We keep being asked by mid-size bottlers for a machine that stacks full bottle crates onto pallets and can also take them off again. Their people do it by hand now. I want a whole-layer crate palletizer and depalletizer, about 25 a year, priced in the middle of the market. The line builder brings the control cabinet and the safety fence.

A layer is eight crates, four by two, on a 1200 x 800 EUR pallet. Crates are 300 x 400, 283 high, and nest 8 mm into each other. They have hand holes on all four sides, whose upper edge is 245 above the base. A full one weighs 20 kg, but rate the handling for 200 kg per layer. Stacks go up to seven layers, and a full pallet up to 1.5 t. I need 1,200 crates an hour. Seen from the front, pallets arrive from the right on rollers 580 mm above the floor. Crates come from the right too, at the back, in single file at 980 mm, with their 400 mm side across the belt.

It has to fit in 3.4 m width, 7 m length and 5.3 m height, on a plain slab with no pit or foundation, and weigh no more than 5.5 t empty. There is 400 V three-phase, 10 kW at most, and air at 6 bar. The halls are wet and sticky. Nothing that is lifted may come down if power or air fails, or if one part of whatever holds it up breaks. The customer's own fitters must be able to change the lifting gear's wear parts without taking the machine apart.

**Design reasoning**

**What the brief asks of the machine**

- 1,200 crates an hour is 150 layers, or 24 s per layer.
- A bare pallet's deck is at 580 + 144 = 724 mm. With six layers on it the stack ends at 724 + 6 x 275 + 8 = 2,382 mm, and the seventh layer must pass over that.
- The layer weighs up to 200 kg. With head and trolley I take 450 kg moving sideways.
- Layers never need turning.

**From crate file to pallet: decisions**

1. **Two columns between the stations.** A jointed-arm robot would carry head and layer, about 350 kg, at full reach, and has axes that this job doesn't use. A single column beside the pallet would take the load 1,345 mm off its centre. Two columns 2,690 apart straddle the flow. They stand at y = 955, almost midway between pallet (0) and pick-up (1,900), so the overhang is about equal both ways.

2. **A telescopic slide.** Fixed rails for the same travel would be about 1,770 + 950 = 2,720 long, and would always stand out over both stations. Instead a 1,770 stage moves 950, and two toothed belts on it move the trolley twice as far.
 - The arms are folded channels, 330 x 75 x 5. At the pick-up, 79 % of the moving 450 kg hangs on the rear end plate, 1,110 beyond the nearest rollers. That gives 3.8 kN m, about 9 MPa in the two outer arms.
 - The tracks are 450 HB wear steel, ground after welding.
 - Drive: 280 N m on a pinion of 100 radius gives 2.8 kN. Trolley and load at 1 m/s² need 2 x 450 = 0.9 kN at the stage.

3. **A counterweighted belt hoist.** I estimate that the carriage side outweighs two 450 kg counterweights by 4.4 kN. At 0.8 m/s that is 3.5 kW. Without counterweights it would be about 13.2 kN and 10.6 kW, more than the whole supply.
 - A 5.5 kW motor at 1,455 rpm through 30.5:1 gives about 1,050 N m, or 6.5 kN at the wheels' 160 pitch radius.
 - A cross shaft drives the second gear unit, so both sides rise together.
 - The counterweights run inside the columns. Their stack is 337 deep, which settles the 250 x 450 x 8 tube.

4. **Rails that cannot creep.** Eight 90 mm rollers embrace two hardened, hard-chromed C45 rails. I estimate up to 7.5 kN sideways from one roller, while one M8 holds 2.3 to 3.2 kN by friction. So every free hole of the 13 shim packs gets a screw, 33 per rail, plus six dowels. Where a pack has no dowel, its three screws hold at least 3 x 2.3 = 6.9 kN, and the dowelled pack beside it takes the rest. Each roller sits in a cartridge that comes out inward.

5. **Hooks, with a squeeze.** Friction alone at 0.25 would need 2,000 / (2 x 0.25) = 4 kN per side, and would fail with the air. Four bars carry sixteen hooks that enter the hand holes, and a lip behind each handle is meant to keep the layer without air. Only one bar reaches an inner crate, and the squeeze alone may not hold it if a single hook breaks. So it hangs from two, 140 apart in the same hand hole.
 - The front and left bars close to their end of stroke at 6 bar (1,178 N) and are the datum. The other two close at 4 bar (785 N) with 10 mm to spare, so they always squeeze.
 - The head floats 40 on four pins. It sinks 15 to free the lips, then two rails meet the crates' rims.

6. **Building the layer.** A bar pushes each row of four from the infeed onto the table belt. A 100 kg row at friction 0.3 needs 0.3 kN of the 1.7 available. The bar lifts 200, which clears standing crates by 10 mm under its bolt heads, so it can also sweep rows back when a pallet is emptied.

7. **Pallet rollers.** Fourteen 90 x 3 rollers stand at 206 pitch, so at least five carry the pallet. That is about 3 kN each; all of it at mid-span gives 43 MPa. Guides just above the rollers centre the pallet's middle runner to 5 mm a side. The driven journal is S355: a motor peak bends it to an estimated 223 MPa, above S235's 215 in this thickness but below S355's 315. At rated torque about half of it reverses with every turn, so fatigue at the journal's grinding relief must still be worked out.

8. **Gearmotors on torque arms.** The slide, pusher and pallet shafts have their own bearings, and a bolted-down gear case would fight them. Each case rides on its shaft, held by one arm with a rubber bush.

9. **If something fails.** The 60 N m motor brake holds 60 x 30.5 / 0.160 = 11.4 kN. A switch leans on each hoist belt; if one goes slack, two spring-applied rail brakes of 8 kN each close. The remaining imbalance is then about 8.8 kN, against their 16 kN.

**Making 25 a year**

- Frames, arms and carriage: S235, laser- or torch-cut, folded or sawn, welded and painted. Nothing needs a mould or a casting pattern.
- Head frame, grip bars and front guard: stainless 304, with aluminium guide and clamp blocks. The rails and liners that push the crates are acetal.
- Rollers and conveyor channels: zinc-plated.
- Guide rails: hardened, ground and hard-chromed.
- Arm ends with their end plates, and column soles with their pads, are reamed for dowels together. They stay matched pairs.
- Large cut plates need deburring by hand before coating.
- Bought: gearmotors, drum motors, belts, track rollers, bearings, cylinders, buffers, valves and sensors.

**Cables and air**

- A standing energy chain behind the right column serves the carriage. A second, lying in a trough, serves the head.
- Air passes a filter regulator and a monitored dump valve on the right column.

**Assembly and service**

1. Level the base on its feet.
2. Fit the rails to the columns, set them true and dowel them. Raise the columns and lower the counterweights in.
3. Build carriage, telescope and head aside, and lower them between the rails.
4. Fit the top frame, gear units, cross shaft and wheels, then lay and clamp the belts.
5. Build the pallet rollers. Press each rear bearing into its housing by the outer ring, then onto the journal by the inner ring.
6. Set the conveyor, front guard and table, then run cables and air.

For a belt change, a pin through the column props the counterweight, and holes in the column's rear face reach its clamp. The pin stands 60 behind the lower front shoe's edge, under the steel plates, as further forward it would bear on the shoe.

**Check against the brief**

- Layer of 200 kg: the hoist has margin (4.4 of 6.5 kN, estimated). The four inner crates hang from one side only, by two hooks each, and rely on lip and squeeze to stay level. To be tested with full crates, also with the air shut off and with one hook of a pair taken off. A pair spans 148, and the hand holes' width isn't given. I take 203, to be measured on the bottlers' crates.
- Seven layers: met at the top, where the layer's underside reaches 2,919 before the limit switch, against 2,382. To be tested at the bottom: releasing onto a bare pallet uses 1,223 of travel, and the limit switch's centre meets its cam at 1,235. As the switch is 18 wide, it may trip up to 9 sooner, which leaves only 3 mm. The lower cam must sit 10 lower; that leaves 13, and the switch's centre still meets it 15 before the buffer.
- Pallet of 1.5 t: met for the rollers, at 43 MPa where even S235 takes 235, and 1.5 kN on each bearing. A blocked chain at full motor peak would put an estimated 8.4 kN on a bearing rated 7.8 static. That stays open: the line builder must confirm a current limit at 90 % of that peak (8.4 x 0.9 = 7.6 kN), or the driven roller needs a stronger bearing.
- 1,200 crates an hour: to be tested. For the seventh layer, hoist (2 x 1.65 m, as the empty head must rise over the full stack), trolley (2 x 1.9 m) and grips take about 9.5 s at rated speed. Two rows take about 13 s to form. The limit is 24 s. When a pallet is emptied, the bar also lifts and lowers for each row; that cycle has yet to be timed.
- Conveyor heights of 580 and 980: met.
- Space: met, at 3.05 m wide over the stop button, 6.3 m long and 4.77 m high.
- No pit or foundation: met, on ten levelling feet with 200 mm plates. Even 5.5 t of machine and a 1.5 t pallet on just two of the base's feet would be 34 kN each, of 40 allowed, and 1.1 MPa on the slab.
- Mass under 5.5 t: estimated at 4.3 t, though a piece-by-piece sum comes nearer 4.9 t. To be weighed.
- 10 kW: to be tested. The motors' rated outputs add up to 9.6 kW, so with their losses the limit holds only if they don't all run at full load at once. The line builder's control must keep hoist and slide from running together, which takes 1.5 kW off that sum.
- Air at 6 bar: met. Regulator, valves and hoses leave the rail brakes slightly less, so they are a type that opens at 5 bar. Springs that yield to 5 bar instead of 6 turn 10 kN into 10 x 5 / 6 = 8.3 kN. I take 8 kN each, and the pair's 16 kN still exceeds the 8.8 kN.
- Wet hall: to be tested for guide rails and racks. The racks are bare C45 and may rust, but can be kept oiled. The rail brakes grip the guide rails, and oil there would weaken them, so those rails are hard-chromed. On wet chrome the two brakes must keep clearly more than 8.8 of their 16 kN, as 8.8 would only balance the load and not stop it.
- Nothing comes down: to be tested for carriage and layer, where the brake forces suffice on paper. Missed for a counterweight: if its belt breaks, it drops onto the foam buffers inside its column. Each belt must become two with their own clamps and slack switches, and either alone must hold half the carriage, 13.2 / 2 = 6.6 kN, with a margin for stopping. Missed too for the raised push bar: it is held only by air shut in its cylinder, and sinks if that leaks or a hose breaks. Its cylinder needs a spring-applied rod lock, which makes it longer, and the gantry's fascia needs a notch for it to pass through.
- Hoist wear parts changed in place: met for rollers and belts. To be tested for the rail brakes' pads, as the brakes sit between carriage and column. Unscrewed, a brake slides along its rail only as far as the side rollers' welded lugs, so its way out past them must be settled first. Missed for the counterweights' sliding shoes, which are shut inside the columns. Each column needs covered openings where the shoes stand when the counterweight is propped, and its strength there worked out again.
- Mid-market price: not costed. It needs quotes for 25 a year before release.

The model that follows still lacks the lowered limit cam, the doubled hoist belts, the push bar's rod lock with its notch, and the columns' covered openings. I won't release it without them.

design.py (build123d, millimetres) builds the pieces and their assembly, and ends with product, the parts list, where each made piece names the folder of its shop programs. Part 1 of 7:

FILE: design.py
"""Two-column layer palletizer and depalletizer for bottle crates. X runs along the pallet conveyor, Y to the rear; the origin lies on the floor under the pallet."""
import math
from contextlib import contextmanager

from build123d import *


RIGHT, LEFT, BACK, FRONT, UP, DOWN = (1, 0, 0), (-1, 0, 0), (0, 1, 0), (0, -1, 0), (0, 0, 1), (0, 0, -1)
SIDES = (1, -1)
STANDING, HANGING = (Align.CENTER, Align.CENTER, Align.MIN), (Align.CENTER, Align.CENTER, Align.MAX)

# ---------------------------------------------------------------- standards
PITCH = {5: 0.8, 6: 1, 8: 1.25, 10: 1.5, 12: 1.75, 14: 2, 16: 2, 20: 2.5, 24: 3}  # ISO 261 coarse
CLEAR = {5: 5.5, 6: 6.6, 8: 9, 10: 11, 12: 13.5, 14: 15.5, 16: 17.5, 20: 22, 24: 26}  # ISO 273 medium
FLATS = {5: 8, 6: 10, 8: 13, 10: 16, 12: 18, 14: 21, 16: 24, 20: 30, 24: 36, 30: 46, 33: 41}
HEAD_H = {6: 4, 8: 5.3, 10: 6.4, 12: 7.5, 14: 8.8, 16: 10, 20: 12.5}  # ISO 4017
NUT_H = {5: 4.7, 6: 5.2, 10: 8.4, 12: 10.8, 14: 12.8, 20: 18, 24: 21.5}  # ISO 4032
CAP_HEADS = {5: (8.5, 4), 6: (10, 5), 8: (13, 6), 10: (16, 8)}  # ISO 4762: head, socket
SUNK = 0.3  # of a countersunk head
KEYS = {25: (8, 7, 4), 30: (8, 7, 4), 35: (10, 8, 5), 60: (18, 11, 7)}  # DIN 6885 by shaft: width, height, depth in the shaft
SWITCH_D, SWITCH_PITCH, SWITCH_L, SENSING = 18, 1, 70, 4  # M18 x 1 barrel sensors
HOIST_ROLLER, SIDE_ROLLER, TRACK_ROLLER, IDLER = (90, 35), (52, 24), (72, 29), (90, 32)  # stud rollers and belt idlers: diameter, width
STUDS = {HOIST_ROLLER: (30, 63, 35, 29), SIDE_ROLLER: (20, 41, 24, 18), TRACK_ROLLER: (24, 50, 28, 22), IDLER: (24, 50, 24, 22)}  # thread, length; eccentric collar or plain shank: diameter, width
STUD_PITCH, STUD_GRIP, ROLLER_FLANGE_D, ROLLER_FLANGE_H = 1.5, 25, 88, 10
LARGE_COLLAR, SIDE_COLLAR, SMALL_COLLAR, IDLER_STUD = (stud[2] for stud in STUDS.values())
GRIND = 0.5  # stock on a face that is ground
RIVET_NUT_D, RIVET_NUT_HEAD, RIVET_NUT_L, RIVET_NUT_NECK = 9, 12, 15, 7  # M6, countersunk
PORT_D, PORT_PITCH = 13.16, 1.337  # G1/4


def tube(w, h, wall):
    return {"type": "box", "w": w, "h": h, "wall": wall, "r": 2 * wall}


def flat(w, h):
    return {"type": "rect", "w": w, "h": h}


def bar(d):
    return {"type": "round", "d": d}


def pipe(d, wall):
    return {"type": "tube", "d": d, "wall": wall}


SPACERS = {8: pipe(14, 2.5), 10: pipe(20, 4), 16: pipe(30, 6)}  # by bolt; welded in, they keep it from crushing a tube
WASHER_D, WASHER_T = 30, 2.5  # ISO 7093 M10, over slots

# ---------------------------------------------------------------- torque arms
# Each hollow-shaft gearmotor rides on the shaft that it drives; only an arm with one rubber bush keeps it from turning
TORQUE_T, TORQUE_EDGE, TORQUE_END, TORQUE_EYE = 8, 20, 35, bar(50)  # the arm's edge stands so far from its screws, and from the middle of its eye
TORQUE_SPIGOT, TORQUE_PLAY = 60, 0.4  # on the gearmotor's face; it centres an arm that lies round the shaft
BUSH_SHELL, BUSH_L, BUSH_SLEEVE, BUSH_SLEEVE_L, BUSH_TIGHT = pipe(35, 1.5), 30, pipe(22, 3.9), 36, 0.06
TORQUE_BOLT, TORQUE_BOLT_L, TORQUE_SET = 14, 70, 4  # it clamps the bush's sleeve in a slot that points at the shaft, wherever the bush comes to lie
TORQUE_GAP = (BUSH_SLEEVE_L - TORQUE_T) / 2 + WASHER_T  # from the arm to the plate that has the slot

# ---------------------------------------------------------------- crates and pallet
CRATE_W, CRATE_L, CRATE_H, CRATE_NEST, CRATE_WALL = 300, 400, 283, 8, 12
HAND_HOLE_Z = (140, 245)
LAYER_X, LAYER_Y = 2 * CRATE_W, CRATE_L  # half a layer of 4 x 2
PALLET_L, PALLET_W, BOARD_T, BLOCK_H = 1200, 800, 22, 78  # EUR 1
PALLET_H = 3 * BOARD_T + BLOCK_H

# ---------------------------------------------------------------- base and columns
COLUMN_X, COLUMN_Y, COLUMN_TOP = 1345, 955, 4380
COLUMN = tube(250, 450, 8)
COLUMN_IN, COLUMN_FRONT, COLUMN_REAR = COLUMN_X - COLUMN["w"] / 2, COLUMN_Y - COLUMN["h"] / 2, COLUMN_Y + COLUMN["h"] / 2
BASE_Y, BASE_L, BASE_W, BASE_Z, BASE_TOP, FLANGE_T, WEB_T = -580, 2800, 250, 110, 330, 10, 8
BASE_TIE, BASE_TIE_Y, BASE_TIE_Z = tube(100, 120, 4), (-430, COLUMN_Y), 225
FOOT_X, FOOT_Y, FOOT_D, FOOT_STEM, FOOT_H = 1315, (-475, 2025), 200, 24, 150
FOOT_PAD = flat(80, 80)
FOOT_PAD_T = 25
PAD_W, PAD_L, PAD_T, SOLE_W, SOLE_T = 230, 620, 25, 280, 20  # under the column
SOLE_BOLTS = [(x, y) for x in (-85, -30, 30, 85) for y in (-275, 275)]
SOLE_DOWELS, PAD_WINDOW, SOLE_WINDOW = [(0, -275), (0, 275)], (160, 380), (200, 400)  # pad and sole are reamed together with the column set true; the sole's holes are then eased, so that it lifts off
COLUMN_Z = BASE_TOP + PAD_T + SOLE_T
COLUMN_H = COLUMN_TOP - COLUMN_Z
LUG, LUG_L, LUG_BOLTS_X = flat(70, 20), 270, (1290, 1450)
LUG_Y = (COLUMN_FRONT - LUG["w"] / 2, COLUMN_REAR + LUG["w"] / 2)
RAIL_BAR, RAIL_L, RAIL_Y = flat(40, 50), 3920, 810
RAIL = flat(RAIL_BAR["w"] - 2 * GRIND, RAIL_BAR["h"] - 2 * GRIND)
RAIL_PITCH, RAIL_SUNK, RAIL_LINE = 315, 1, -10  # the screws stand beside the side rollers' path
LEAD_L, LEAD_ANGLE = 20, 15  # the rail's ends lead the rollers on
SHIM_T, SHIM_L, DOWEL_STEP = 4, 80, 25  # each pack is made up to suit, 0.5 to 8 thick, until both rails are straight and parallel within 0.1
RAIL_SEATS, RAIL_DOWELS = [RAIL_PITCH * k for k in range(-6, 7)], [s * (RAIL_PITCH * k + DOWEL_STEP) for s in SIDES for k in (1, 3, 5)]  # the column is reamed for the dowels once the rail is true
RAIL_SCREWS = [z + k * DOWEL_STEP for z in RAIL_SEATS for k in (-1, 0, 1) if z + k * DOWEL_STEP not in RAIL_DOWELS]  # each shim is clamped by a screw in every hole that has no dowel
RAIL_IN, RAIL_MID = COLUMN_IN - SHIM_T - RAIL["w"], COLUMN_Z + COLUMN_H / 2
HOIST_DOWN, HOIST_UP = 1260, 1020  # to the buffers; the bare pallet lies 1200 down
SERVICE_D = 26  # in the rear face, for a socket when a belt is changed
PROP_PIN_D, PROP_PIN_Y, PROP_PIN_Z = 20, 928, (2100, 2400, 3200)  # a pin through these holes props the counterweight under its steel plates, clear of the shoes
BUFFER_D, BUFFER_L, BUFFER_STROKE, BUFFER_STUD = 64, 220, 50, (16, 20)  # hydraulic; two take the 1800 J of a run at full speed
LEDGE, LEDGE_L, LEDGE_Y, BUFFER_GUSSET = flat(80, 30), 110, 895, 110  # carries the lower buffer
CAM, CAM_L, LIMIT_LEAD = flat(25, 40), 100, 25  # trips a limit switch; on the hoist it does so 25 before a buffer
SLOW_CAM_L, SLOW_LEAD = 350, 300  # along it the hoist is watched for creep speed; from full speed it stops in 210

# ---------------------------------------------------------------- top frame and hoist drive
DECK_T, DECK_X, DECK_Y = 20, (940, 1490), (645, 1250)
DECK_Z = COLUMN_TOP + DECK_T
TOP_BEAM, TOP_BEAM_L, TOP_BEAM_Y = tube(150, 150, 5), 2480, 1155
HOIST_Y, GEAR_H = 790, 200
HOIST_Z = DECK_Z + GEAR_H
GEAR_X, GEAR_L, GEAR_FOOT_T, GEAR_SHAFT, GEAR_RATIO = 1250, 310, 25, 60, 30.5
GEAR_W, GEAR_TOP, GEAR_FOOT_W, GEAR_MID, SHAFT_GAP = 200, 118, 2 * (HOIST_Y - DECK_Y[0]), -150, 4
GEAR_STOP, GEAR_STOP_L, GEAR_STOP_X, GEAR_STOP_BOLTS = flat(10, 40), 180, 1100, (-60, 0, 60)  # sets both gear units in line
GEAR_BOLTS = [(x, y) for x in (-240, -50) for y in (-122, 122)]
MOTOR_D, MOTOR_L, COWL_L, ENCODER_L, BRAKE_D, BRAKE_L = 210, 215, 95, 55, 165, 66
CROSS_SHAFT, CROSS_SHAFT_X, COUPLING_D, COUPLING_L = bar(30), (-872, 510), 62, 100
BLOCK_X, BRACKET_X, BRACKET_W, BRACKET_L, BRACKET_T, GUSSET_H = (-510, 50), (-480, 20), 180, 390, 10, 135
UCP206 = {"bore": 30, "h": 42.9, "l": 165, "w": 48, "bolts": 121, "hole": 17, "slot": 2, "foot": 17, "hub": 41}
UCP205 = {"bore": 25, "h": 36.5, "l": 140, "w": 38, "bolts": 105, "hole": 13, "slot": 2.5, "foot": 15, "hub": 34}
INSERT_L, GRUB_Z, UCFL_Z = 25, 20, 19  # inner rings of the bearing units
BELT_X, BELT_W, BELT_T = 1340, 85, 4  # the back of an HTD 14M belt
TOOTH_R, TOOTH_H, GROOVE_R, GROOVE_H, TIP_R = 4.5, 6, 4.8, 6.3, 1.4  # HTD 14M: the belt's tooth, and the wheel's groove with its rounded tips
WHEEL_TEETH, WHEEL_PITCH, WHEEL_D, WHEEL_W, WHEEL_WEB, WHEEL_DISH = 72, 14, 318, 90, 55, 260
WHEEL_X = BELT_X - WHEEL_W / 2
OUTPUT_END = WHEEL_X - GEAR_X + WHEEL_WEB - 0.5
FRONT_RUN_Y, REAR_RUN_Y = HOIST_Y - WHEEL_D / 2 - BELT_T, HOIST_Y + WHEEL_D / 2  # the runs' front faces
END_WASHER_D, END_WASHER_T = 80, 8
RIM_D, RIM_BORE, RIM_T = 330, 290, 3  # flanges that keep the belt on its wheel
VEE_X, VEE_T, KEEPER, KEEPER_L, KEEPER_AT = 1400, 10, bar(40), 105, (186, 220)
VEE_FOOT, VEE_FOOT_L, VEE_FOOT_Y, VEE_BOLTS = flat(60, 10), 275, -45, (35, 145)
GUARD_W, GUARD_D, GUARD_EAR, GUARD_EAR_H, GUARD_Z, GUARD_T = 112, 45, 38, 110, (4320, 4570), 2
GUARD_BOLT_X = GUARD_W / 2 + 22
POST_AT = (990, 1045)  # of the upper buffers

# ---------------------------------------------------------------- counterweights
WEIGHT_W, WEIGHT_H, WEIGHT_T, WEIGHT_PLATES, WEIGHT_Z = 210, 800, 40, 4, 1950
WEIGHT_RODS = [(x, z) for x in (-76, 76) for z in (110, WEIGHT_H - 110)]
WEIGHT_ROD_L, HANGER_T, SPACER_W, SPACER_T = 390, 12, 56, 5
SHOE_T, SHOE_PLAY, SHOE_L, SHOE_BOLTS, SHOE_SET = 15, 2, 130, (-60, 60), 3
CLAMP_W, CLAMP_H, CLAMP_T, CLAMP_SET, SQUEEZE = 140, 180, 18, 4, 0.3
CLAMP_BOLTS = [(x, z) for x in (-55, 55) for z in (-65, 0, 65)]
WEIGHT_TEETH, WING_TEETH = 123, 111  # from the wheel down to the middle of each clamp
WEIGHT_CLAMP_Z, HANGER_Y = HOIST_Z - WEIGHT_TEETH * WHEEL_PITCH, REAR_RUN_Y + BELT_T  # the hanger lies on the belt's back, the clamp in its teeth
CATCH_D, CATCH_H, CATCH_AT = 125, 190, [(14, -100), (14, 100)]  # buffers under each counterweight

# ---------------------------------------------------------------- carriage
CHEEK_X, CHEEK_T, CHEEK_Y, CHEEK_Z = 1140, 25, (FRONT_RUN_Y, 1270), (2290, 3300)
CHEEK_OUT = CHEEK_X + CHEEK_T
PLAY = 0.1  # between roller and rail, set by turning the eccentric stud
HOIST_ROLLER_Z = (2367, 3225)
HOIST_ROLLERS = [(RAIL_Y + s * (RAIL["h"] / 2 + HOIST_ROLLER[0] / 2 + PLAY), z) for s in SIDES for z in HOIST_ROLLER_Z]
CARTRIDGE_D, CARTRIDGE_L, CARTRIDGE_FLANGE_D, CARTRIDGE_T, CARTRIDGE_BOLT = 94, 45, 130, 10, 40  # each hoist roller comes out inward with its cartridge
CARTRIDGE_BORE, CARTRIDGE_SPIGOT = LARGE_COLLAR + 0.02, CARTRIDGE_D - 0.08
CARTRIDGE_BOLTS = [(x * CARTRIDGE_BOLT, y * CARTRIDGE_BOLT) for x in SIDES for y in SIDES]
SIDE_ROLLER_X, SIDE_ROLLER_Y, SIDE_ROLLER_Z = RAIL_IN - SIDE_ROLLER[0] / 2 - PLAY, RAIL_Y + RAIL["h"] / 2 + 1, (2485, 3110)  # they run on the rail's inner face
ROLLER_LUG, ROLLER_LUG_L, LUG_WINDOW_Y = flat(45, STUD_GRIP), 80, (755, 900)
CROSS_TUBE, CROSS_TUBE_Y, CROSS_TUBE_Z = pipe(114.3, 6), (690, 1200), 3082
WING_T, WING_X, WING_Z, WING_KNEE, WING_HEEL = 12, 1410, (2540, 3140), 2865, 1205
WING_CLAMP_Z = HOIST_Z - WING_TEETH * WHEEL_PITCH
SLACK_X, SLACK_Z, SLACK_W, SLACK_H, SLACK_PIVOT, SLACK_LEVER = 1242, 3095, 40, 80, 60, 65  # EN 50041 switch whose sprung roller leans on the carriage's run of the belt
SLACK_SCREWS = [(x, z) for x in (-15, 15) for z in (-30, 30)]
STRIKE, STRIKE_L, STRIKE_Z = flat(100, 25), 200, 3140  # meets the upper buffer
LOCK_Z, LOCK_W, LOCK_H, LOCK_D = 3010, 124, 100, 48  # rail brakes
LOCK_SCREWS = [(y, z) for y in (-44, 44) for z in (-30, 30)]
SLOW_AT, LIMIT_AT, HOME_AT = (1000, 3230), (1060, 3230), (1250, 2900)  # switches in the cheeks
PORT_HOLE, SLACK_PORT, LOCK_PORT = 20, (690, 2985), (930, 2980)  # for grommets
JUNCTION_AT, JUNCTION_EARS, BRAKE_VALVE_AT = (1175, 3225), (-62, 62), (1200, LOCK_PORT[1])

# ---------------------------------------------------------------- telescope
STROKE, OVERRUN = 950, 10  # of the stage, and on to each buffer; the trolley goes twice as far
STAGE_Y, STAGE_Z, STAGE_L, STAGE_W, STAGE_H, STAGE_T, STAGE_LIP = 445, 2795, 1770, 2090, 360, 5, 40
GATE_X, GATE_H = 700, 85  # the trolley runs out under the rear plate
ARM_X, ARM_H, ARM_W, ARM_T, END_T = (815, 1045), 330, 75, 5, 12  # outer faces of the inner and the outer arms
ARM_L = STAGE_L - 2 * STAGE_T - 2 * END_T
END_BOLTS = [(x, z) for x in (22, 58) for z in (-140, 0, 140)]
END_DOWELS = [(40, -70), (40, 70)]  # reamed in with the four arms set true on a jig
KEY_HOLES_Y, KEY_HOLE = (457, 750), 20  # a key reaches the trolley rollers' studs through these plugged holes
TRACK_BAR, TRACK_L, TRACK_Z, SIDE_PLAY = flat(30, 80), 1700, 2745, 0.5
TRACK = flat(TRACK_BAR["w"] - GRIND, TRACK_BAR["h"] - 2 * GRIND)  # ground on the welded arm
GUIDE_GAP = ROLLER_FLANGE_H + SIDE_PLAY  # from a track to the plate that holds its flanged rollers
TRACK_ROLLER_Z = [TRACK_Z + s * (TRACK["h"] / 2 + TRACK_ROLLER[0] / 2 + PLAY) for s in SIDES]
BRIDGE, BRIDGE_L, BRIDGE_X, BRIDGE_Y, BRIDGE_FOOT_L = flat(60, STUD_GRIP), 350, ARM_X[1] + TRACK["w"] + GUIDE_GAP, (670, 1170), 40  # hold the stage's rollers
BRIDGE_FOOT = flat(BRIDGE["w"], CHEEK_X - BRIDGE_X - STUD_GRIP)
BOSS, IDLER_BOSS_L, BOSS_GRUB = bar(60), 110, 15  # carry the return belts' idlers
STOP, STOP_L, STOP_Z, STOP_OUT, STOP_FOOT, STOP_FOOT_L = flat(20, 60), 75, HOME_AT[1], 40, flat(15, 60), 110
STOP_BOLTS = [(y, z) for y in (-38, 38) for z in (-16, 16)]
ABSORBER_D, ABSORBER_L, ABSORBER_ROD, ABSORBER_STROKE = 33, 83, 30, 25  # M33 x 1.5; a pair takes the 280 J of stage, trolley and load at full speed
HORN_W = 60  # on each trolley plate; it meets the inner arm's absorbers
STOP_Y = [(STROKE + meets) / 2 + OVERRUN + ABSORBER_ROD + STOP["w"] / 2 for meets in (HORN_W, BRIDGE_Y[1] - BRIDGE_Y[0] + BRIDGE["w"])]  # from the middle of the inner and the outer arm
HORN_Y = STAGE_Y - STROKE / 2
SLIDE_LIMIT_AT, SLIDE_LIMIT_LEAD = (1000, 870), 5  # its cams trip it between the stroke's ends and the absorbers
MODULE, PINION_TEETH, PINION_W, PINION_HUB, PINION_BORE, BACKLASH = 4, 50, 40, (70, 25), 35.1, 0.2
RACK, RACK_L, RACK_X, RACK_BOLTS = flat(40, 40), 1162, 775, (-520, -260, 0, 260, 520)
RACK_Z = STAGE_Z + ARM_H / 2
SLIDE_SHAFT, SLIDE_SHAFT_L, SLIDE_Y = bar(35), 1800, 950
SLIDE_Z = RACK_Z + RACK["h"] - MODULE + MODULE * PINION_TEETH / 2
RACK_PHASE = (SLIDE_Y - STAGE_Y + RACK_L / 2) % (math.pi * MODULE)  # the first tooth gap
WEB_X, BEARING_WEB_T, WEB_Z, WEB_HUMP, UCFL_BOLTS, UCFL_FOOT = (718, 830), 12, (2995, 3130), 3205, 130, 15
WEB_SLOT = 52  # open upward: the slide shaft lifts out with all that it carries
MOUNT_X, MOUNT_BOLTS = 230, [(y, z) for y in (-50, 50) for z in (-32, 22)]  # slide gearmotor
SLIDE_CASE_L, SLIDE_MOTOR_DROP = 120, 160
SLIDE_BUSH_AT, WEB_TONGUE_W = (0, -280), 240  # from the shaft; a tongue of the motor web reaches down to it
RETURN_W, IDLER_Y, IDLER_Z = 25, 815, 2800  # return belts
RETURN_X = ARM_X[0] - ARM_T - IDLER_BOSS_L - 1 - IDLER[1] / 2
SEAT_W, SEAT_L, SEAT_T, GRIP_T, SEAT_Y = 64, 80, 10, 8, 1135
SEAT_BOLTS = [(x, y) for x in (-22, 22) for y in (-25, 25)]
UPPER_SEAT_Z, LOWER_SEAT_Z = IDLER_Z + IDLER[0] / 2 + BELT_T, IDLER_Z - IDLER[0] / 2 - BELT_T
RIB_T = 10

# ---------------------------------------------------------------- trolley and head
TROLLEY_X, TROLLEY_T, TROLLEY_ROLLER_Y = ARM_X[0] + TRACK["w"] + GUIDE_GAP, STUD_GRIP, 290
TROLLEY_TUBE, TROLLEY_Z = tube(80, 60, 5), 2575
PIN_X, PIN_Y, PIN_D, PIN_FOOT_D, FLOAT = 370, 370, 30, 44, 40
CONTACT_LUG_X, CONTACT_LUG_H = 420, 60  # at two opposite pins, a switch reports 5 to 10 of lift
SLEEVE, SLEEVE_L, SLEEVE_BORE, SLEEVE_MOUTH = bar(45), 70, 34, 40  # a cone centres each hanging pin; lifted, it has 2 of room all round, so that the head tilts and cannot jam
PIN_WASHER_D, PIN_WASHER_T = 44, 9
HANGER, HANGER_L, HANGER_Z = tube(60, 40, 4), 980, 2405
HANGER_TOP, GIRDER_TOP = HANGER_Z + HANGER["h"] / 2, HANGER_Z - HANGER["h"] / 2
PIN_TOP = TROLLEY_Z + (SLEEVE_L - SLEEVE_MOUTH + SLEEVE_BORE) / 2
PIN_SHOULDER = TROLLEY_Z - SLEEVE_L / 2 - FLOAT
GIRDER_X, GIRDER_T, GIRDER_BOLTS = 275, 15, (-14, 14)
FRAME, FRAME_X, FRAME_Y, FRAME_Z = tube(50, 50, 3), 790, 640, 2085
FRAME_TOP, FRAME_UNDER = FRAME_Z + FRAME["h"] / 2, FRAME_Z - FRAME["h"] / 2
FACE_W, FACE_T, FACE_Z, FACE_LIP, FACE_BOLTS_Z = 620, 5, 2080, 55, (2140, 2337)
FACE_BIG = [(x, z) for x in (-95, 95) for z in (2168, 2305)]
FACE_SMALL = [(-200, 2168), (0, 2168), (200, 2168), (-200, 2325), (200, 2325)]
LAYER_Z = 1924  # underside of the crates in the head
GRIP_Z, GRIP_STROKE, GRIP_BAR, LINER = 2012, 80, flat(15, 50), flat(10, 50)
GRIP_OVER = 10  # the front and left bars close on the layer's datum; the other two, at less pressure, can go so much further and always squeeze
LONG_GRIP = {"reach": LAYER_Y, "frame": FRAME_Y, "length": 1190, "guides": (-560, -280, 280, 560), "hooks": (-450, -220, -80, 80, 220, 450), "screws": (-420, -90, 90, 420)}  # two hooks for each inner crate, which no other bar reaches
SHORT_GRIP = {"reach": LAYER_X, "frame": FRAME_X, "length": 760, "guides": (-300, 300), "hooks": (-200, 200), "screws": (-350, -90, 90, 350)}
GUIDE_ROD, GUIDE_ROD_L, GUIDE_BLOCK, GUIDE_BLOCK_L, GUIDE_BOLTS = bar(20), 235, flat(90, 70), 60, (-30, 30)
HOOK_T, HOOK_NOSE, HOOK_LIP, HOOK_GAP, HOOK_HEEL, HOOK_LEAD, UNHOOK = 8, 34, 8, 5, 40, 28, 15  # the head sinks by UNHOOK to free the lips
CONTACT, CONTACT_L, CONTACT_X, CONTACT_LEG_Y, CONTACT_LIFT = tube(60, 30, 2), 780, 290, (235, 265), 8  # rails that then meet the crates' rims, and lift the head on its pins
CONTACT_Z = LAYER_Z + CRATE_H + UNHOOK
CYLINDER_E, CYLINDER_L, CYLINDER_CAP, CYLINDER_TG, CYLINDER_WH, CYLINDER_AM = 65, 106, 33, 46.5, 37, 32  # ISO 15552, bore 50; the stroke adds to the length
FITTING_L = 24
CYLINDER_R = LINER["w"] + CYLINDER_AM + CYLINDER_WH + GRIP_STROKE  # from the crates to the cylinder's front face
CYLINDER_BOLTS = [(x * CYLINDER_TG / 2, y * CYLINDER_TG / 2) for x in SIDES for y in SIDES]
ANGLE_T, ANGLE_W, ANGLE_L = 6, 90, 85
EYE_X, EYE_RODS, EYE_ARM, EYE_ARM_L = 900, ((-436, 2180, 260), (615, 2140, 380)), flat(30, 8), 170  # rods: y, top, length
EYE_H, EYE_THREAD, VALVE_H = 40, 18, 75
EYE_TURN = 45  # each light barrier is turned in on its rod, and looks at the side of the stack
VALVE_X, VALVE_PAD, VALVE_PAD_L, VALVE_BOLTS = 420, flat(40, 8), 180, (-80, 80)

# ---------------------------------------------------------------- energy chains and electrics
CARRIER_W, CARRIER_H, CARRIER_T, CARRIER_PITCH, END_EAR, END_L = 100, 35, 3, 55, 64, 50
CHAIN_SEAT, CHAIN_SEAT_L = flat(50, 10), 150
RISER_X, RISER_Y, RISER_R, RISER_Z, RISER_ENDS = 1355, CHEEK_Y[1] + CARRIER_H / 2, 120, 4100, (3200, 3360)
TRAY_Y = RISER_Y + 2 * RISER_R + CARRIER_H / 2
TRAY_X, TRAY_Z, TRAY_T, TRAY_LIP, TRAY_STAY_H = (1270, 1444), (3190, 3735), 4, 45, 170
RUNNER_X, RUNNER_Y, RUNNER_ENDS = 490, 820, (-200, CROSS_TUBE_Y[0] + CROSS_TUBE_Y[1] - SEAT_Y)  # the lying chain to the trolley: its bight, its moving and its fixed end
TROUGH_W, TROUGH_T, TROUGH_LIP, TROUGH_Y, TROUGH_WINDOW_Y = 160, 2, 45, (-385, 870), (-310, -245)  # carries its lower run and bight over the whole stroke
RUNNER_Z = (UPPER_SEAT_Z - CARRIER_H / 2, TROLLEY_Z + TROLLEY_TUBE["h"] / 2 + TROUGH_T + CARRIER_H / 2)
DUCT, DUCT_X, DUCT_Z, DUCT_TOP = tube(60, 40, 3), (BELT_X, 1420), 1500, (4240, 2850)
PANEL_W, PANEL_H, PANEL_T, PANEL_X, PANEL_Z = 190, 640, 10, 1335, 700  # carries terminal box, stop button, air unit and dump valve
BOX_W, BOX_H, BOX_D, BOX_Z, BOX_BOLTS = 170, 240, 100, 490, [(x, z) for x in (-65, 65) for z in (-132, 132)]
GLAND_X, GLAND_Z, GLAND_L, JUNCTION_D, SOCKET_EARS = [20 * k - 70 for k in range(8)], 55, 20, 70, [(0, -70), (0, 70)]
STOP_AT, AIR_AT, DUMP_AT, EAR_Z, VALVE_W, VALVE_D = (-45, 230), (40, 70), (-50, 70), 46, 40, 45
LEFT_STOP_Z, BOX_PANEL_W, BOX_PANEL_X = 1200, 370, 140  # more stop buttons stand on the left column and behind the table
LUG_W, SWITCH_LUG_T = 50, 10

# ---------------------------------------------------------------- pallet conveyor and front guard
ROLLER_TOP, ROLLER, ROLLER_L, ROLLERS, DRIVEN = 580, pipe(90, 3), 950, 14, 0  # cold-drawn tube, EN 10305; the chain wraps the driven sprocket by 180 degrees
CHAIN_PITCH, CHAIN_H, SPROCKET_TEETH, SPROCKET_HUB, CHAIN_Y = 15.875, 14.7, 16, (56, 24), 535  # 10B
ROLLER_PITCH = 13 * CHAIN_PITCH
ROLLER_X = [(k - (ROLLERS - 1) / 2) * ROLLER_PITCH for k in range(ROLLERS)]
ROLLER_Z = ROLLER_TOP - ROLLER["d"] / 2
SPROCKET_R = CHAIN_PITCH / 2 / math.sin(math.pi / SPROCKET_TEETH)
CHANNEL, CHANNEL_L, CHANNEL_Y = {"type": "channel", "w": 280, "h": 50, "wall": 4}, 2800, 515
CHAIN_GUIDE, CHAIN_GUIDE_L, CHAIN_GUIDE_BOLTS = flat(30, 15), 700, [(k - 1.5) * ROLLER_PITCH for k in range(4)]  # hold both runs in mesh
CHAIN_GUIDE_Z = [ROLLER_Z + s * (SPROCKET_R + CHAIN_H / 2 + 0.5 + CHAIN_GUIDE["h"] / 2) for s in SIDES]
TENSIONER_X, TENSIONER_W, TENSIONER_Z, TENSIONER_BOLTS = ROLLER_X[0] + ROLLER_PITCH / 2, 90, 395, (-30, 30)  # lifts the slack run between two sprockets
CHANNEL_Z, CHANNEL_BOLT, CHANNEL_END_HOLES = BASE_TOP + CHANNEL["w"] / 2, (1300, 545), (40, 140, 240)
FUNNEL_X, FUNNEL_Y, FUNNEL_ANGLE, FUNNEL_W, FUNNEL_T, FUNNEL_Z = (-590, 190, 590), 77.5, 15, 30, 12, 586  # they lead the 145 wide middle runner of a EUR pallet in, to 5 a side
FUNNEL_TIE, FUNNEL_TIE_X, TIE_END_T, FUNNEL_POST = tube(40, 40, 3), 2 * ROLLER_PITCH, 15, flat(40, 20)
HOUSING_D, HOUSING_L, HOUSING_BORE, HOUSING_SEAT, HOUSING_BOLTS, BEARING = 84, 25, 45, 51.98, 68, (25, 52, 15)  # 6205 in an N7 seat
FLOATING_SEAT, END_FLOAT = 52.02, 2  # the front bearings slide in H7 seats
BEARING_Y, JOURNAL_SEAT, JOURNAL_SLIP, JOURNAL_NECK = CHANNEL_Y - HOUSING_L + 1, 25.01, 24.97, 24.5  # the seat is ground to k5
PLUG_L, PLUG_RIM, PLUG_RIM_T = 15, 88, 3
PLUG_Y, JOURNAL_END = ROLLER_L / 2 - PLUG_L, {"plain": BEARING_Y + 18, "sprocket": 562, "drive": 632}
COVER_T, STANDOFF, STANDOFF_Z = 2, bar(20), 410  # chain cover
COVER_BOLTS_X = (-1370, -1130, -500, 600, 1230)
COVER_GAP, CONVEYOR_BOLTS = 4, [(x, z) for x in (-35, 35) for z in (-35, 35)]  # the gearmotor and its torque arm stand clear of the cover
CONVEYOR_CASE_Y = CHANNEL_Y + CHANNEL["h"] + COVER_T + COVER_GAP
CONVEYOR_BUSH_AT, TORQUE_LUG_FOOT = (-260, 110), 140  # from the driven roller, seen from the rear; its lug stands on the channel
CONVEYOR_CASE_L, PALLET_EYE_X, PALLET_RUN = 90, -450, 700  # the pallet comes from the right, and creeps on 150 past the eye
LEG, LEG_X, LEG_Y, LEG_PLATE_W, LEG_PLATE_T = pipe(32, 3), 960, -1250, 100, 6
SHELF_L, SHELF_Y, SHELF_Z, SHELF_T, SHELF_LIP, SHELF_BOLTS = 2200, (-1312, -1050), 870, 2, 30, 32
TIE, TIE_Z, TIE_OFFSET, TIE_L = bar(30), 480, 40, 757
SOCKET, SOCKET_L, TIE_FLANGE_W, TIE_FLANGE_Z, TIE_FLANGE_T = bar(50), 40, 56, (-35, 100), 8
STAY, STAY_L, STAY_Z, STAY_OFFSET = bar(20), 2160, 715, 35
PROP, PROP_L, PROP_X = bar(LEG["d"]), 185, (-890, -297, 297, 890)
TIE_CLAMP, STAY_CLAMP, CLAMP_BLOCK_H = flat(95, 50), flat(85, 50), 50

# ---------------------------------------------------------------- crate table, infeed and row pusher
TABLE_Z, TABLE_X, TABLE_Y, TABLE_BELT_W, TABLE_BELT_T = 980, 650, (1500, 3690), 1260, 3
DRUM_D, DRUM_Y, INFEED_DRUM_X = 113, (1575, 3620), 850
SLAT_W, SLAT_T = 406, 10  # the infeed's modular belt, which crates slide across
DRUM_Z, INFEED_DRUM_Z, ELBOW_L = TABLE_Z - TABLE_BELT_T - DRUM_D / 2, TABLE_Z - SLAT_T - DRUM_D / 2, 36
AXLE_D, AXLE_FLATS, FORK_T = 30, 20, 8  # a fork takes each drum motor's torque
TAKE_UP, TAKE_UP_L, TAKE_UP_SET, JACK_LUG, JACK_LUG_L, JACK_GAP = flat(40, 40), 30, 12, flat(15, 40), 35, 25  # tension and track the belts
TABLE_EYE_Y, INFEED_EYE_X, EYE_REACH = 2380, 625, 13
SILL, SILL_X, SILL_Y, SILL_TOP, SILL_TIES_Y = tube(80, 120, 4), 880, (2750, 4720), 740, (2850, 3600, 4680)
UPRIGHT, LEG_Z, TABLE_LEG_Y, POST_Y = tube(80, 80, 4), 135, (2850, 4140), (3520, 4550)
SLIM, SLIM_X, SLIM_Y = tube(50, 50, 3), 810, 1550
SIDE_T, SIDE_LIP, SIDE_TOP = 4, 45, 990
BED_T, BED_TUBE, BED_Y, BED_TUBES_Y = 2, tube(40, 40, 3), (1650, 3545), range(1700, 3501, 300)
APRON_T, APRON_TOP, APRON_LIP, APRON_BOLT_Y, APRON_BOLTS = 3, 1005, 48, 28, (775, 960)
STIFFENER, STIFFENER_L, STIFFENER_Z, STIFFENER_SNIPE = tube(40, 40, 2), 2 * (TABLE_X - APRON_T), 835, 5  # its ends are welded to the layer stop's flanges; their sniped corners clear the bends and vent the tube
FENCE_X, FENCE_Z, FENCE_Y, OUTRIGGER_Y = 980, 1165, (1550, 2850), (1860, 2210, 2580)
ANCHOR, BRACE_Z = flat(50, 10), 370
INFEED_Y, INFEED_W, INFEED_L, INFEED_BED_L, INFEED_TUBES_X = 3950, 420, 1840, 1560, range(-700, 701, 350)
ROW_Y, ROW_STOP_X = (3100, INFEED_Y), -605
EDGE_STRIP, LANE_GUIDE = flat(5, 8), flat(5, 60)  # they hold the belt sideways; the high ones guide the crates too
LANE_GUIDE_L, QUEUE_GUIDE_L, QUEUE_GUIDE_X = 1190, 130, (650, 615)  # at the rear, and at the front, where it keeps the fifth crate in its lane
GANTRY_Z, GANTRY_Y = 2160, (3480, 4960)
GANTRY_TOP, GANTRY_ENDS = GANTRY_Z + UPRIGHT["h"] / 2, (GANTRY_Y[0] + UPRIGHT["w"] / 2, GANTRY_Y[1] - UPRIGHT["w"] / 2)
SKIRT_T, SKIRT_Z, FASCIA_X, FASCIA_D, FASCIA_TOP = 2, 1795, 850, 60, 2160
SKIRT_BOLTS = [(3620, GANTRY_Z), (4080, GANTRY_Z), (4660, GANTRY_Z), (POST_Y[1], GANTRY_Z), (POST_Y[1], 1850)]
FASCIA_BOLTS = [(s * SILL_X, z) for s in SIDES for z in (1840, 2080)]
PUSH_STROKE, PUSHER_Y, PUSH_FACE_Y, PUSH_Z = 1000, 4720, 4180, 1120
PUSH_TRACK, PUSH_TRACK_BOLTS, PUSH_ROLLER_Y, PUSH_TUBE, PUSH_BUFFER_H = flat(30, 40), (3690, 4000, 4360, 4705), (4610, 4770), tube(60, 60, 4), 30
PUSH_PLATE_X = SILL_X - UPRIGHT["w"] / 2 - PUSH_TRACK["w"] - GUIDE_GAP  # its outer face
PUSH_ROLLERS = [(y, GANTRY_Z + s * (PUSH_TRACK["h"] / 2 + TRACK_ROLLER[0] / 2 + PLAY)) for y in PUSH_ROLLER_Y for s in SIDES]
PUSH_PLATE_Y = (GANTRY_Y[0] + UPRIGHT["w"] + PUSH_STROKE + PUSH_BUFFER_H, GANTRY_Y[1] - UPRIGHT["w"] - PUSH_BUFFER_H)
PUSH_BAR, PUSH_BAR_L, PUSH_LINER, PUSH_ARM_X, PUSH_SCREWS = tube(40, 80, 4), 1150, flat(10, 70), 300, (-520, -180, 180, 520)
PUSH_BAR_Y, PUSH_BAR_TOP = PUSH_FACE_Y + PUSH_LINER["w"] + PUSH_BAR["w"] / 2, PUSH_Z + PUSH_BAR["h"] / 2
LIFT, LIFT_Z, LIFT_PLATE, LIFT_PAD_T = 200, 1422, flat(80, 15), 25  # the bar lifts over a row, and sweeps it back onto the infeed when a pallet is emptied
PUSH_ROD, PUSH_ROD_L, SLIDER, SLIDER_L, SLIDER_BORE = bar(30), 410, flat(50, 50), 130, 34
PUSH_BELT_X, PUSH_SHAFT, PUSH_SHAFT_X, PUSH_SHAFT_Y, PUSH_IDLER_Y = 580, bar(25), (-610, 1075), 4825, 3620
BLOCK_PAD, BLOCK_PAD_L, BLOCK_PAD_Y, PUSH_BLOCK_X = flat(50, 12), 200, 4753, 480
PUSH_SHAFT_Z = GANTRY_TOP + BLOCK_PAD["h"] + UCP205["h"]
PUSH_SEAT_Z = PUSH_SHAFT_Z - IDLER[0] / 2 - BELT_T
PUSH_TUBE_UNDER = PUSH_SEAT_Z - SEAT_T - PUSH_TUBE["h"]
PULLEY_TEETH, PULLEY_PITCH, IDLER_LUG_X = 36, 8, PUSH_BELT_X + IDLER[1] / 2 + 1
PUSH_CASE_X, PUSH_CASE_L, PUSH_CASE_BOLTS = SILL_X + UPRIGHT["w"] / 2 + RIB_T, 160, [(y, z) for y in (-50, 50) for z in (-165, 48)]
PUSH_BUSH_AT, PUSH_STUDS = (105, -170), PUSH_CASE_BOLTS[::2]  # from the shaft; the torque arm lies under the gantry's side, on studs in the case's lower holes
HOOD_W, HOOD_H, HOOD_T, HOOD_BOLTS = 130, 125, 2, (-40, 40)
MAST_X, MAST_L, MAST_PAD, MAST_PAD_T = 720, 300, flat(40, 40), 15
PUSH_HOME_X, SWITCH_ARM, SWITCH_ARM_L, SWITCH_ARM_END = 680, flat(40, 10), 230, 30

# ================================================================ features
HOLES = []  # the drilled, reamed and tapped holes of the piece that was built last


def outline(points, radius=0):
    with BuildSketch() as shape:
        Polygon(*points, align=None)
        if radius:
            fillet(shape.vertices(), radius)
    face = shape.sketch.face()
    return face if face.normal_at().Z > 0 else -face


def rect(x0, y0, x1, y1, radius=0):
    return outline([(x0, y0), (x1, y0), (x1, y1), (x0, y1)], radius)


def stock(section):
    """The cross-section of a bar, tube or channel."""
    with BuildSketch() as shape:
        if "d" in section:
            Circle(section["d"] / 2)
            if "wall" in section:
                Circle(section["d"] / 2 - section["wall"], mode=Mode.SUBTRACT)
        elif section["type"] == "box":
            w, h, wall, r = (section[k] for k in ("w", "h", "wall", "r"))
            RectangleRounded(w, h, r)
            RectangleRounded(w - 2 * wall, h - 2 * wall, r - wall, mode=Mode.SUBTRACT)
        elif section["type"] == "channel":
            Rectangle(section["w"], section["h"], align=(Align.CENTER, Align.MIN))
            with Locations((0, section["wall"])):
                Rectangle(section["w"] - 2 * section["wall"], section["h"], align=(Align.CENTER, Align.MIN), mode=Mode.SUBTRACT)
        else:
            Rectangle(section["w"], section["h"])
    return shape.sketch


def bend_radius(t):
    return 1.25 * t if t < 6 else 1.5 * t


def folded(path, t):
    """The section of a sheet on the YZ plane. path: the corners of one face; the metal lies to its left."""
    points, r = [Vector(*p) for p in path], bend_radius(t)
    ways = [(b - a).normalized() for a, b in zip(points, points[1:])]
    lefts = [Vector(-w.Y, w.X) for w in ways]
    others = [p + (a + b) * (t / (1 + a.dot(b))) for p, a, b in zip(points, lefts[:1] + lefts, lefts + lefts[-1:])]
    with BuildSketch() as shape:
        Polygon(*[(p.X, p.Y) for p in points + others[::-1]], align=None)
        for k in range(1, len(points) - 1):
            inner, outer = (others[k], points[k]) if ways[k - 1].cross(ways[k]).Z > 0 else (points[k], others[k])
            fillet(shape.vertices().sort_by_distance(inner)[0], r)
            fillet(shape.vertices().sort_by_distance(outer)[0], r + t)
    return Plane.YZ * shape.sketch


def half_section(points):
    """Radius and height of a turned piece, to revolve about Z."""
    return Plane.XZ * outline(points)


def band(centres, inner, t):
    """An endless belt round two equal wheels, one at the origin and one along X."""
    with BuildSketch() as shape:
        with Locations((centres / 2, 0)):
            SlotCenterToCenter(centres, inner + 2 * t)
            SlotCenterToCenter(centres, inner, mode=Mode.SUBTRACT)
    return shape.sketch


def at(origin, z=UP, x=None):
    """A place whose Z points along z."""
    return Location(Plane(origin=origin, z_dir=z, x_dir=x or (BACK if z[0] else RIGHT)))


def pierce(d, points, way=UP, depth=60):
    """Round openings that start at the points."""
    with Locations(*[at((*p, 0)[:3], way) for p in points]):
        Cylinder(d / 2, depth, align=STANDING, mode=Mode.SUBTRACT)


def drill(d, points, way=UP, depth=60, **more):
    """Drilled holes that go right through their wall."""
    pierce(d, points, way, depth)
    HOLES.extend({"at": (*p, 0)[:3], "along": way, "d": d, "depth": depth, **more} for p in points)


def ream(d, points, way=UP, depth=60):
    drill(d, points, way, depth, reamed=True)


def grind(d, points, way=UP, depth=60):
    """Fitted bores that are too wide or too hard for a reamer."""
    drill(d, points, way, depth, ground=True)


def mill_seats(d, points, depth):
    """Wide seats along Z that are milled out of a torch-cut hole."""
    drill(d, points, UP, depth, milled=True)


def slots(d, travel, points, depth, rotation=0, plane=Plane.XY):
    """Slots in which a bolt can be set by travel each way."""
    with BuildSketch(plane, mode=Mode.PRIVATE) as shape:
        with Locations(*points):
            SlotCenterToCenter(2 * travel, d, rotation=rotation)
    extrude(shape.sketch, amount=depth, mode=Mode.SUBTRACT)


def torque_slot(bush, depth):
    """For a torque arm's bolt, in a plate whose origin is the driven shaft."""
    slots(CLEAR[TORQUE_BOLT], TORQUE_SET, [bush], depth, math.degrees(math.atan2(bush[1], bush[0])))


def tap(d, points, way=UP, depth=60, pitch=None):
    """Tapped holes that go right through their wall."""
    drill(d, points, way, depth, pitch=pitch or PITCH[d])


def blind_tap(d, points, way, depth, pitch=None):
    """Tapped holes whose core is drilled three pitches deeper."""
    pitch = pitch or PITCH[d]
    drill(d, points, way, depth, pitch=pitch, blind=True)
    core, floor = (d - pitch) / 2, depth + 3 * pitch
    pierce(2 * core, points, way, floor)
    with Locations(*[at((*p, 0)[:3], way) * Pos(0, 0, floor) for p in points]):
        Cone(core, 0, 0.6 * core, align=STANDING, mode=Mode.SUBTRACT)


def sunk_holes(d, mouth, points, way, depth, **more):
    drill(d, points, way, depth, countersink=mouth, **more)
    with Locations(*[at(p, way) for p in points]):
        Cone(mouth / 2, 1, mouth / 2 - 1, align=STANDING, mode=Mode.SUBTRACT)


def countersink(screw, points, way, depth, sunk=SUNK):
    """Clearance holes for ISO 10642 heads."""
    sunk_holes(CLEAR[screw], 2.24 * screw + 2 * sunk, points, way, depth)


def rivet_seats(points, way, section):
    """For rivet nuts in a tube's wall."""
    sunk_holes(RIVET_NUT_D, RIVET_NUT_HEAD, points, way, section["wall"])

def bush_seat(d, length, centre=(0, 0)):
    """An H7 bore along Z with a lead-in at each end."""
    sunk_holes(d, d + 3, [(*centre, 0)], UP, length, **{"ground" if d > 25 else "reamed": True})
    sunk_holes(d - 0.25, d + 3, [(*centre, length)], DOWN, 2)


def window(size, depth):
    extrude(rect(-size[0] / 2, -size[1] / 2, size[0] / 2, size[1] / 2, 30), amount=depth, mode=Mode.SUBTRACT)


def spaced_holes(bolt, points, way, section, depth):
    """Bolt holes through a tube, opened in the near wall for a spacer that bears on the far one."""
    drill(CLEAR[bolt], points, way, depth)
    drill(SPACERS[bolt]["d"] + 0.25, points, way, section["wall"])


def hub_keyway(shaft, z0, z1):
    """A DIN 6885 keyway toward +X in a bore along Z."""
    w, h, sunk = KEYS[shaft]
    extrude(Plane.XY.offset(z0) * rect(0, -w / 2, shaft / 2 - sunk + h + 0.3, w / 2), amount=z1 - z0, mode=Mode.SUBTRACT)


def shaft_keyway(shaft, z0, z1):
    """A DIN 6885 keyway with round ends on the +X side of a shaft along Z."""
    w, _, sunk = KEYS[shaft]
    with BuildSketch(Plane.YZ.offset(shaft / 2 - sunk), mode=Mode.PRIVATE) as slot:
        with Locations((0, (z0 + z1) / 2)):
            SlotOverall(z1 - z0, w, rotation=90)
    extrude(slot.sketch, amount=sunk, mode=Mode.SUBTRACT)


def block(x0, y0, z0, x1, y1, z1, mode=Mode.ADD):
    with Locations(((x0 + x1) / 2, (y0 + y1) / 2, (z0 + z1) / 2)):
        Box(abs(x1 - x0), abs(y1 - y0), abs(z1 - z0), mode=mode)


def barrel(d, origin, way, length):
    with Locations(at(origin, way)):
        Cylinder(d / 2, length, align=STANDING)


def hexagon(flats, z=0):
    with BuildSketch(Plane.XY.offset(z), mode=Mode.PRIVATE) as shape:
        RegularPolygon(flats / 2, 6, major_radius=False)
    return shape.sketch


# ================================================================ base and columns
def make_base_sole():
    with BuildPart() as sole:
        extrude(rect(-BASE_W / 2, 0, BASE_W / 2, BASE_L), amount=FLANGE_T)
        pierce(CLEAR[FOOT_STEM], [(FOOT_X - COLUMN_X, y - BASE_Y) for y in FOOT_Y])
    return sole.part


def make_base_web():
    with BuildPart() as web:
        extrude(rect(0, 0, BASE_L, BASE_TOP - BASE_Z - 2 * FLANGE_T), amount=WEB_T)
    return web.part


def make_base_flange():
    with BuildPart() as flange:
        extrude(rect(-BASE_W / 2, 0, BASE_W / 2, BASE_L), amount=FLANGE_T)
        tap(10, [(CHANNEL_BOLT[0] - COLUMN_X, y - BASE_Y) for y in (-CHANNEL_BOLT[1], CHANNEL_BOLT[1], SLIM_Y)], depth=FLANGE_T)
        tap(12, [(x, COLUMN_Y + y - BASE_Y) for x, y in CATCH_AT], depth=FLANGE_T)
    return flange.part


def make_base_tie():
    with BuildPart() as tie:
        extrude(stock(BASE_TIE), amount=2 * COLUMN_X - WEB_T)
        drill(6, [(0, -BASE_TIE["h"] / 2, 300)], BACK, BASE_TIE["wall"])  # vent
    return tie.part


def make_foot_pad():
    with BuildPart() as pad:
        extrude(stock(FOOT_PAD), amount=FOOT_PAD_T)
        tap(FOOT_STEM, [(0, 0)], depth=FOOT_PAD_T)
    return pad.part


def make_column_pad():
    with BuildPart() as pad:
        extrude(rect(-PAD_W / 2, -PAD_L / 2, PAD_W / 2, PAD_L / 2, 10), amount=PAD_T)
        window(PAD_WINDOW, PAD_T)
        tap(20, [(*p, PAD_T) for p in SOLE_BOLTS], DOWN, PAD_T)
        ream(16, [(*p, PAD_T) for p in SOLE_DOWELS], DOWN, PAD_T)
    return pad.part


def make_column_sole():
    with BuildPart() as sole:
        extrude(rect(-SOLE_W / 2, -PAD_L / 2, SOLE_W / 2, PAD_L / 2, 10), amount=SOLE_T)
        window(SOLE_WINDOW, SOLE_T)
        drill(CLEAR[20], SOLE_BOLTS, depth=SOLE_T)
        ream(16.1, SOLE_DOWELS, depth=SOLE_T)
    return sole.part


def column_tube(s):
    with BuildPart() as column:
        extrude(stock(COLUMN), amount=COLUMN_H)
        side, y, wall = -s * COLUMN["w"] / 2, RAIL_Y + RAIL_LINE - COLUMN_Y, COLUMN["wall"]
        tap(8, [(side, y, COLUMN_H / 2 + z) for z in RAIL_SCREWS], (s, 0, 0), wall)
        ream(10, [(side, y, COLUMN_H / 2 + z) for z in RAIL_DOWELS], (s, 0, 0), wall)
        drill(SERVICE_D, [(s * (BELT_X - COLUMN_X) + x, COLUMN["h"] / 2, WEIGHT_CLAMP_Z + HOIST_DOWN - COLUMN_Z + z) for x, z in CLAMP_BOLTS], FRONT, wall)
        for e in SIDES:
            drill(PROP_PIN_D, [(e * COLUMN["w"] / 2, PROP_PIN_Y - COLUMN_Y, z - COLUMN_Z) for z in PROP_PIN_Z], (-e, 0, 0), wall)
        if s < 0:
            tap(6, [(-side, 0, LEFT_STOP_Z - COLUMN_Z + e * EAR_Z) for e in SIDES], RIGHT, wall)
    return column.part


def make_right_column():
    return column_tube(1)


def make_left_column():
    return column_tube(-1)


def make_column_lug():
    with BuildPart() as lug:
        extrude(stock(LUG), amount=LUG_L)
        tap(16, [(0, LUG["h"] / 2, x - COLUMN_IN) for x in LUG_BOLTS_X], FRONT, LUG["h"])
    return lug.part


def make_guide_rail():
    with BuildPart() as rail:
        half, lead = RAIL["h"] / 2, LEAD_L * math.tan(math.radians(LEAD_ANGLE))
        flank = [(half - lead, 0), (half, LEAD_L), (half, RAIL_L - LEAD_L), (half - lead, RAIL_L)]
        extrude(Plane.YZ * outline(flank + [(-y, z) for y, z in flank[::-1]]), amount=RAIL["w"] / 2, both=True)
        countersink(8, [(-RAIL["w"] / 2, RAIL_LINE, RAIL_L / 2 + z) for z in RAIL_SCREWS], RIGHT, RAIL["w"], RAIL_SUNK)
        grind(10, [(-RAIL["w"] / 2, RAIL_LINE, RAIL_L / 2 + z) for z in RAIL_DOWELS], RIGHT, RAIL["w"])
    return rail.part


def make_rail_shim():
    """The leaves of a pack are drawn as one."""
    with BuildPart() as shim:
        extrude(rect(-RAIL["h"] / 2, -SHIM_L / 2, RAIL["h"] / 2, SHIM_L / 2), amount=SHIM_T)
        pierce(CLEAR[10], [(RAIL_LINE, k * DOWEL_STEP) for k in (-1, 0, 1)])
    return shim.part


def make_buffer_ledge():
    with BuildPart() as ledge:
        extrude(stock(LEDGE), amount=LEDGE_L)
        tap(BUFFER_STUD[0], [(0, LEDGE["h"] / 2, COLUMN_IN - CHEEK_X - CHEEK_T / 2)], FRONT, LEDGE["h"])
    return ledge.part


def make_buffer_gusset():
    with BuildPart() as gusset:
        extrude(outline([(0, 0), (-BUFFER_GUSSET, 0), (-BUFFER_GUSSET, -15), (-15, -BUFFER_GUSSET), (0, -BUFFER_GUSSET)]), amount=RIB_T)
    return gusset.part


def make_limit_cam():
    with BuildPart() as cam:
        extrude(stock(CAM), amount=CAM_L)
    return cam.part


def make_slow_cam():
    with BuildPart() as cam:
        extrude(stock(CAM), amount=SLOW_CAM_L)
    return cam.part


def make_long_duct():
    with BuildPart() as duct:
        extrude(stock(DUCT), amount=DUCT_TOP[0] - DUCT_Z)
    return duct.part


def make_short_duct():
    with BuildPart() as duct:
        extrude(stock(DUCT), amount=DUCT_TOP[1] - DUCT_Z)
    return duct.part


def make_service_panel():
    with BuildPart() as panel:
        extrude(rect(-PANEL_W / 2, 0, PANEL_W / 2, PANEL_H, 5), amount=PANEL_T)
        tap(6, [(x, BOX_Z + z) for x, z in BOX_BOLTS] + [(x, z + s * EAR_Z) for x, z in (STOP_AT, AIR_AT, DUMP_AT) for s in SIDES], depth=PANEL_T)
    return panel.part


def make_tray_stay():
    with BuildPart() as stay:
        extrude(rect(0, 0, TRAY_Y - 10 - COLUMN_REAR, TRAY_STAY_H), amount=RIB_T)
    return stay.part


TRAY_PATH = [(TRAY_X[1] - RISER_X, TRAY_LIP), (TRAY_X[1] - RISER_X, -TRAY_T), (TRAY_X[0] - RISER_X, -TRAY_T), (TRAY_X[0] - RISER_X, TRAY_LIP)][::-1]


def make_chain_tray():
    with BuildPart() as tray:
        extrude(folded(TRAY_PATH, TRAY_T), amount=TRAY_Z[1] - TRAY_Z[0], dir=RIGHT)
        pierce(CLEAR[6], [(TRAY_Z[1] - RISER_ENDS[1] - END_L / 2, s * END_EAR, 0) for s in SIDES], DOWN, TRAY_T)
    return tray.part


# ================================================================ top frame and hoist
def make_drive_deck():
    with BuildPart() as deck:
        extrude(rect(DECK_X[0] - COLUMN_X, DECK_Y[0] - COLUMN_Y, DECK_X[1] - COLUMN_X, DECK_Y[1] - COLUMN_Y, 10), amount=DECK_T)
        x, y = BELT_X - COLUMN_X, REAR_RUN_Y + BELT_T / 2 - COLUMN_Y
        extrude(rect(x - 52, y - 18, x + 52, y + 18, 10), amount=DECK_T, mode=Mode.SUBTRACT)  # the belt goes down into the column
        drill(CLEAR[16], [(x - COLUMN_X, y - COLUMN_Y) for x in LUG_BOLTS_X for y in LUG_Y], depth=DECK_T)
        tap(BUFFER_STUD[0], [(POST_AT[0] - COLUMN_X, POST_AT[1] - COLUMN_Y)], depth=DECK_T)
        tap(16, [(GEAR_X + x - COLUMN_X, HOIST_Y + y - COLUMN_Y) for x, y in GEAR_BOLTS], depth=DECK_T)
        tap(10, [(VEE_X + VEE_T + VEE_FOOT["w"] / 2 - COLUMN_X, HOIST_Y + VEE_FOOT_Y + y - COLUMN_Y) for y in VEE_BOLTS], depth=DECK_T)
        blind_tap(8, [(BELT_X + s * GUARD_BOLT_X - COLUMN_X, DECK_Y[0] - COLUMN_Y, DECK_T / 2) for s in SIDES], BACK, 18)
        blind_tap(10, [(GEAR_STOP_X + x - COLUMN_X, DECK_Y[0] - COLUMN_Y, DECK_T / 2) for x in GEAR_STOP_BOLTS], BACK, 18)
    return deck.part


def make_gear_stop():
    with BuildPart() as stop:
        extrude(stock(GEAR_STOP), amount=GEAR_STOP_L)
        drill(CLEAR[10], [(-GEAR_STOP["w"] / 2, (DECK_T - GEAR_STOP["h"]) / 2, GEAR_STOP_L / 2 + x) for x in GEAR_STOP_BOLTS], RIGHT, GEAR_STOP["w"])
    return stop.part


def make_top_beam():
    with BuildPart() as beam:
        extrude(stock(TOP_BEAM), amount=TOP_BEAM_L)
    return beam.part


def make_bracket_gusset():
    with BuildPart() as gusset:
        extrude(outline([(0, 0), (-BRACKET_L, 0), (-BRACKET_L, -15), (0, -GUSSET_H)]), amount=BRACKET_T)
    return gusset.part
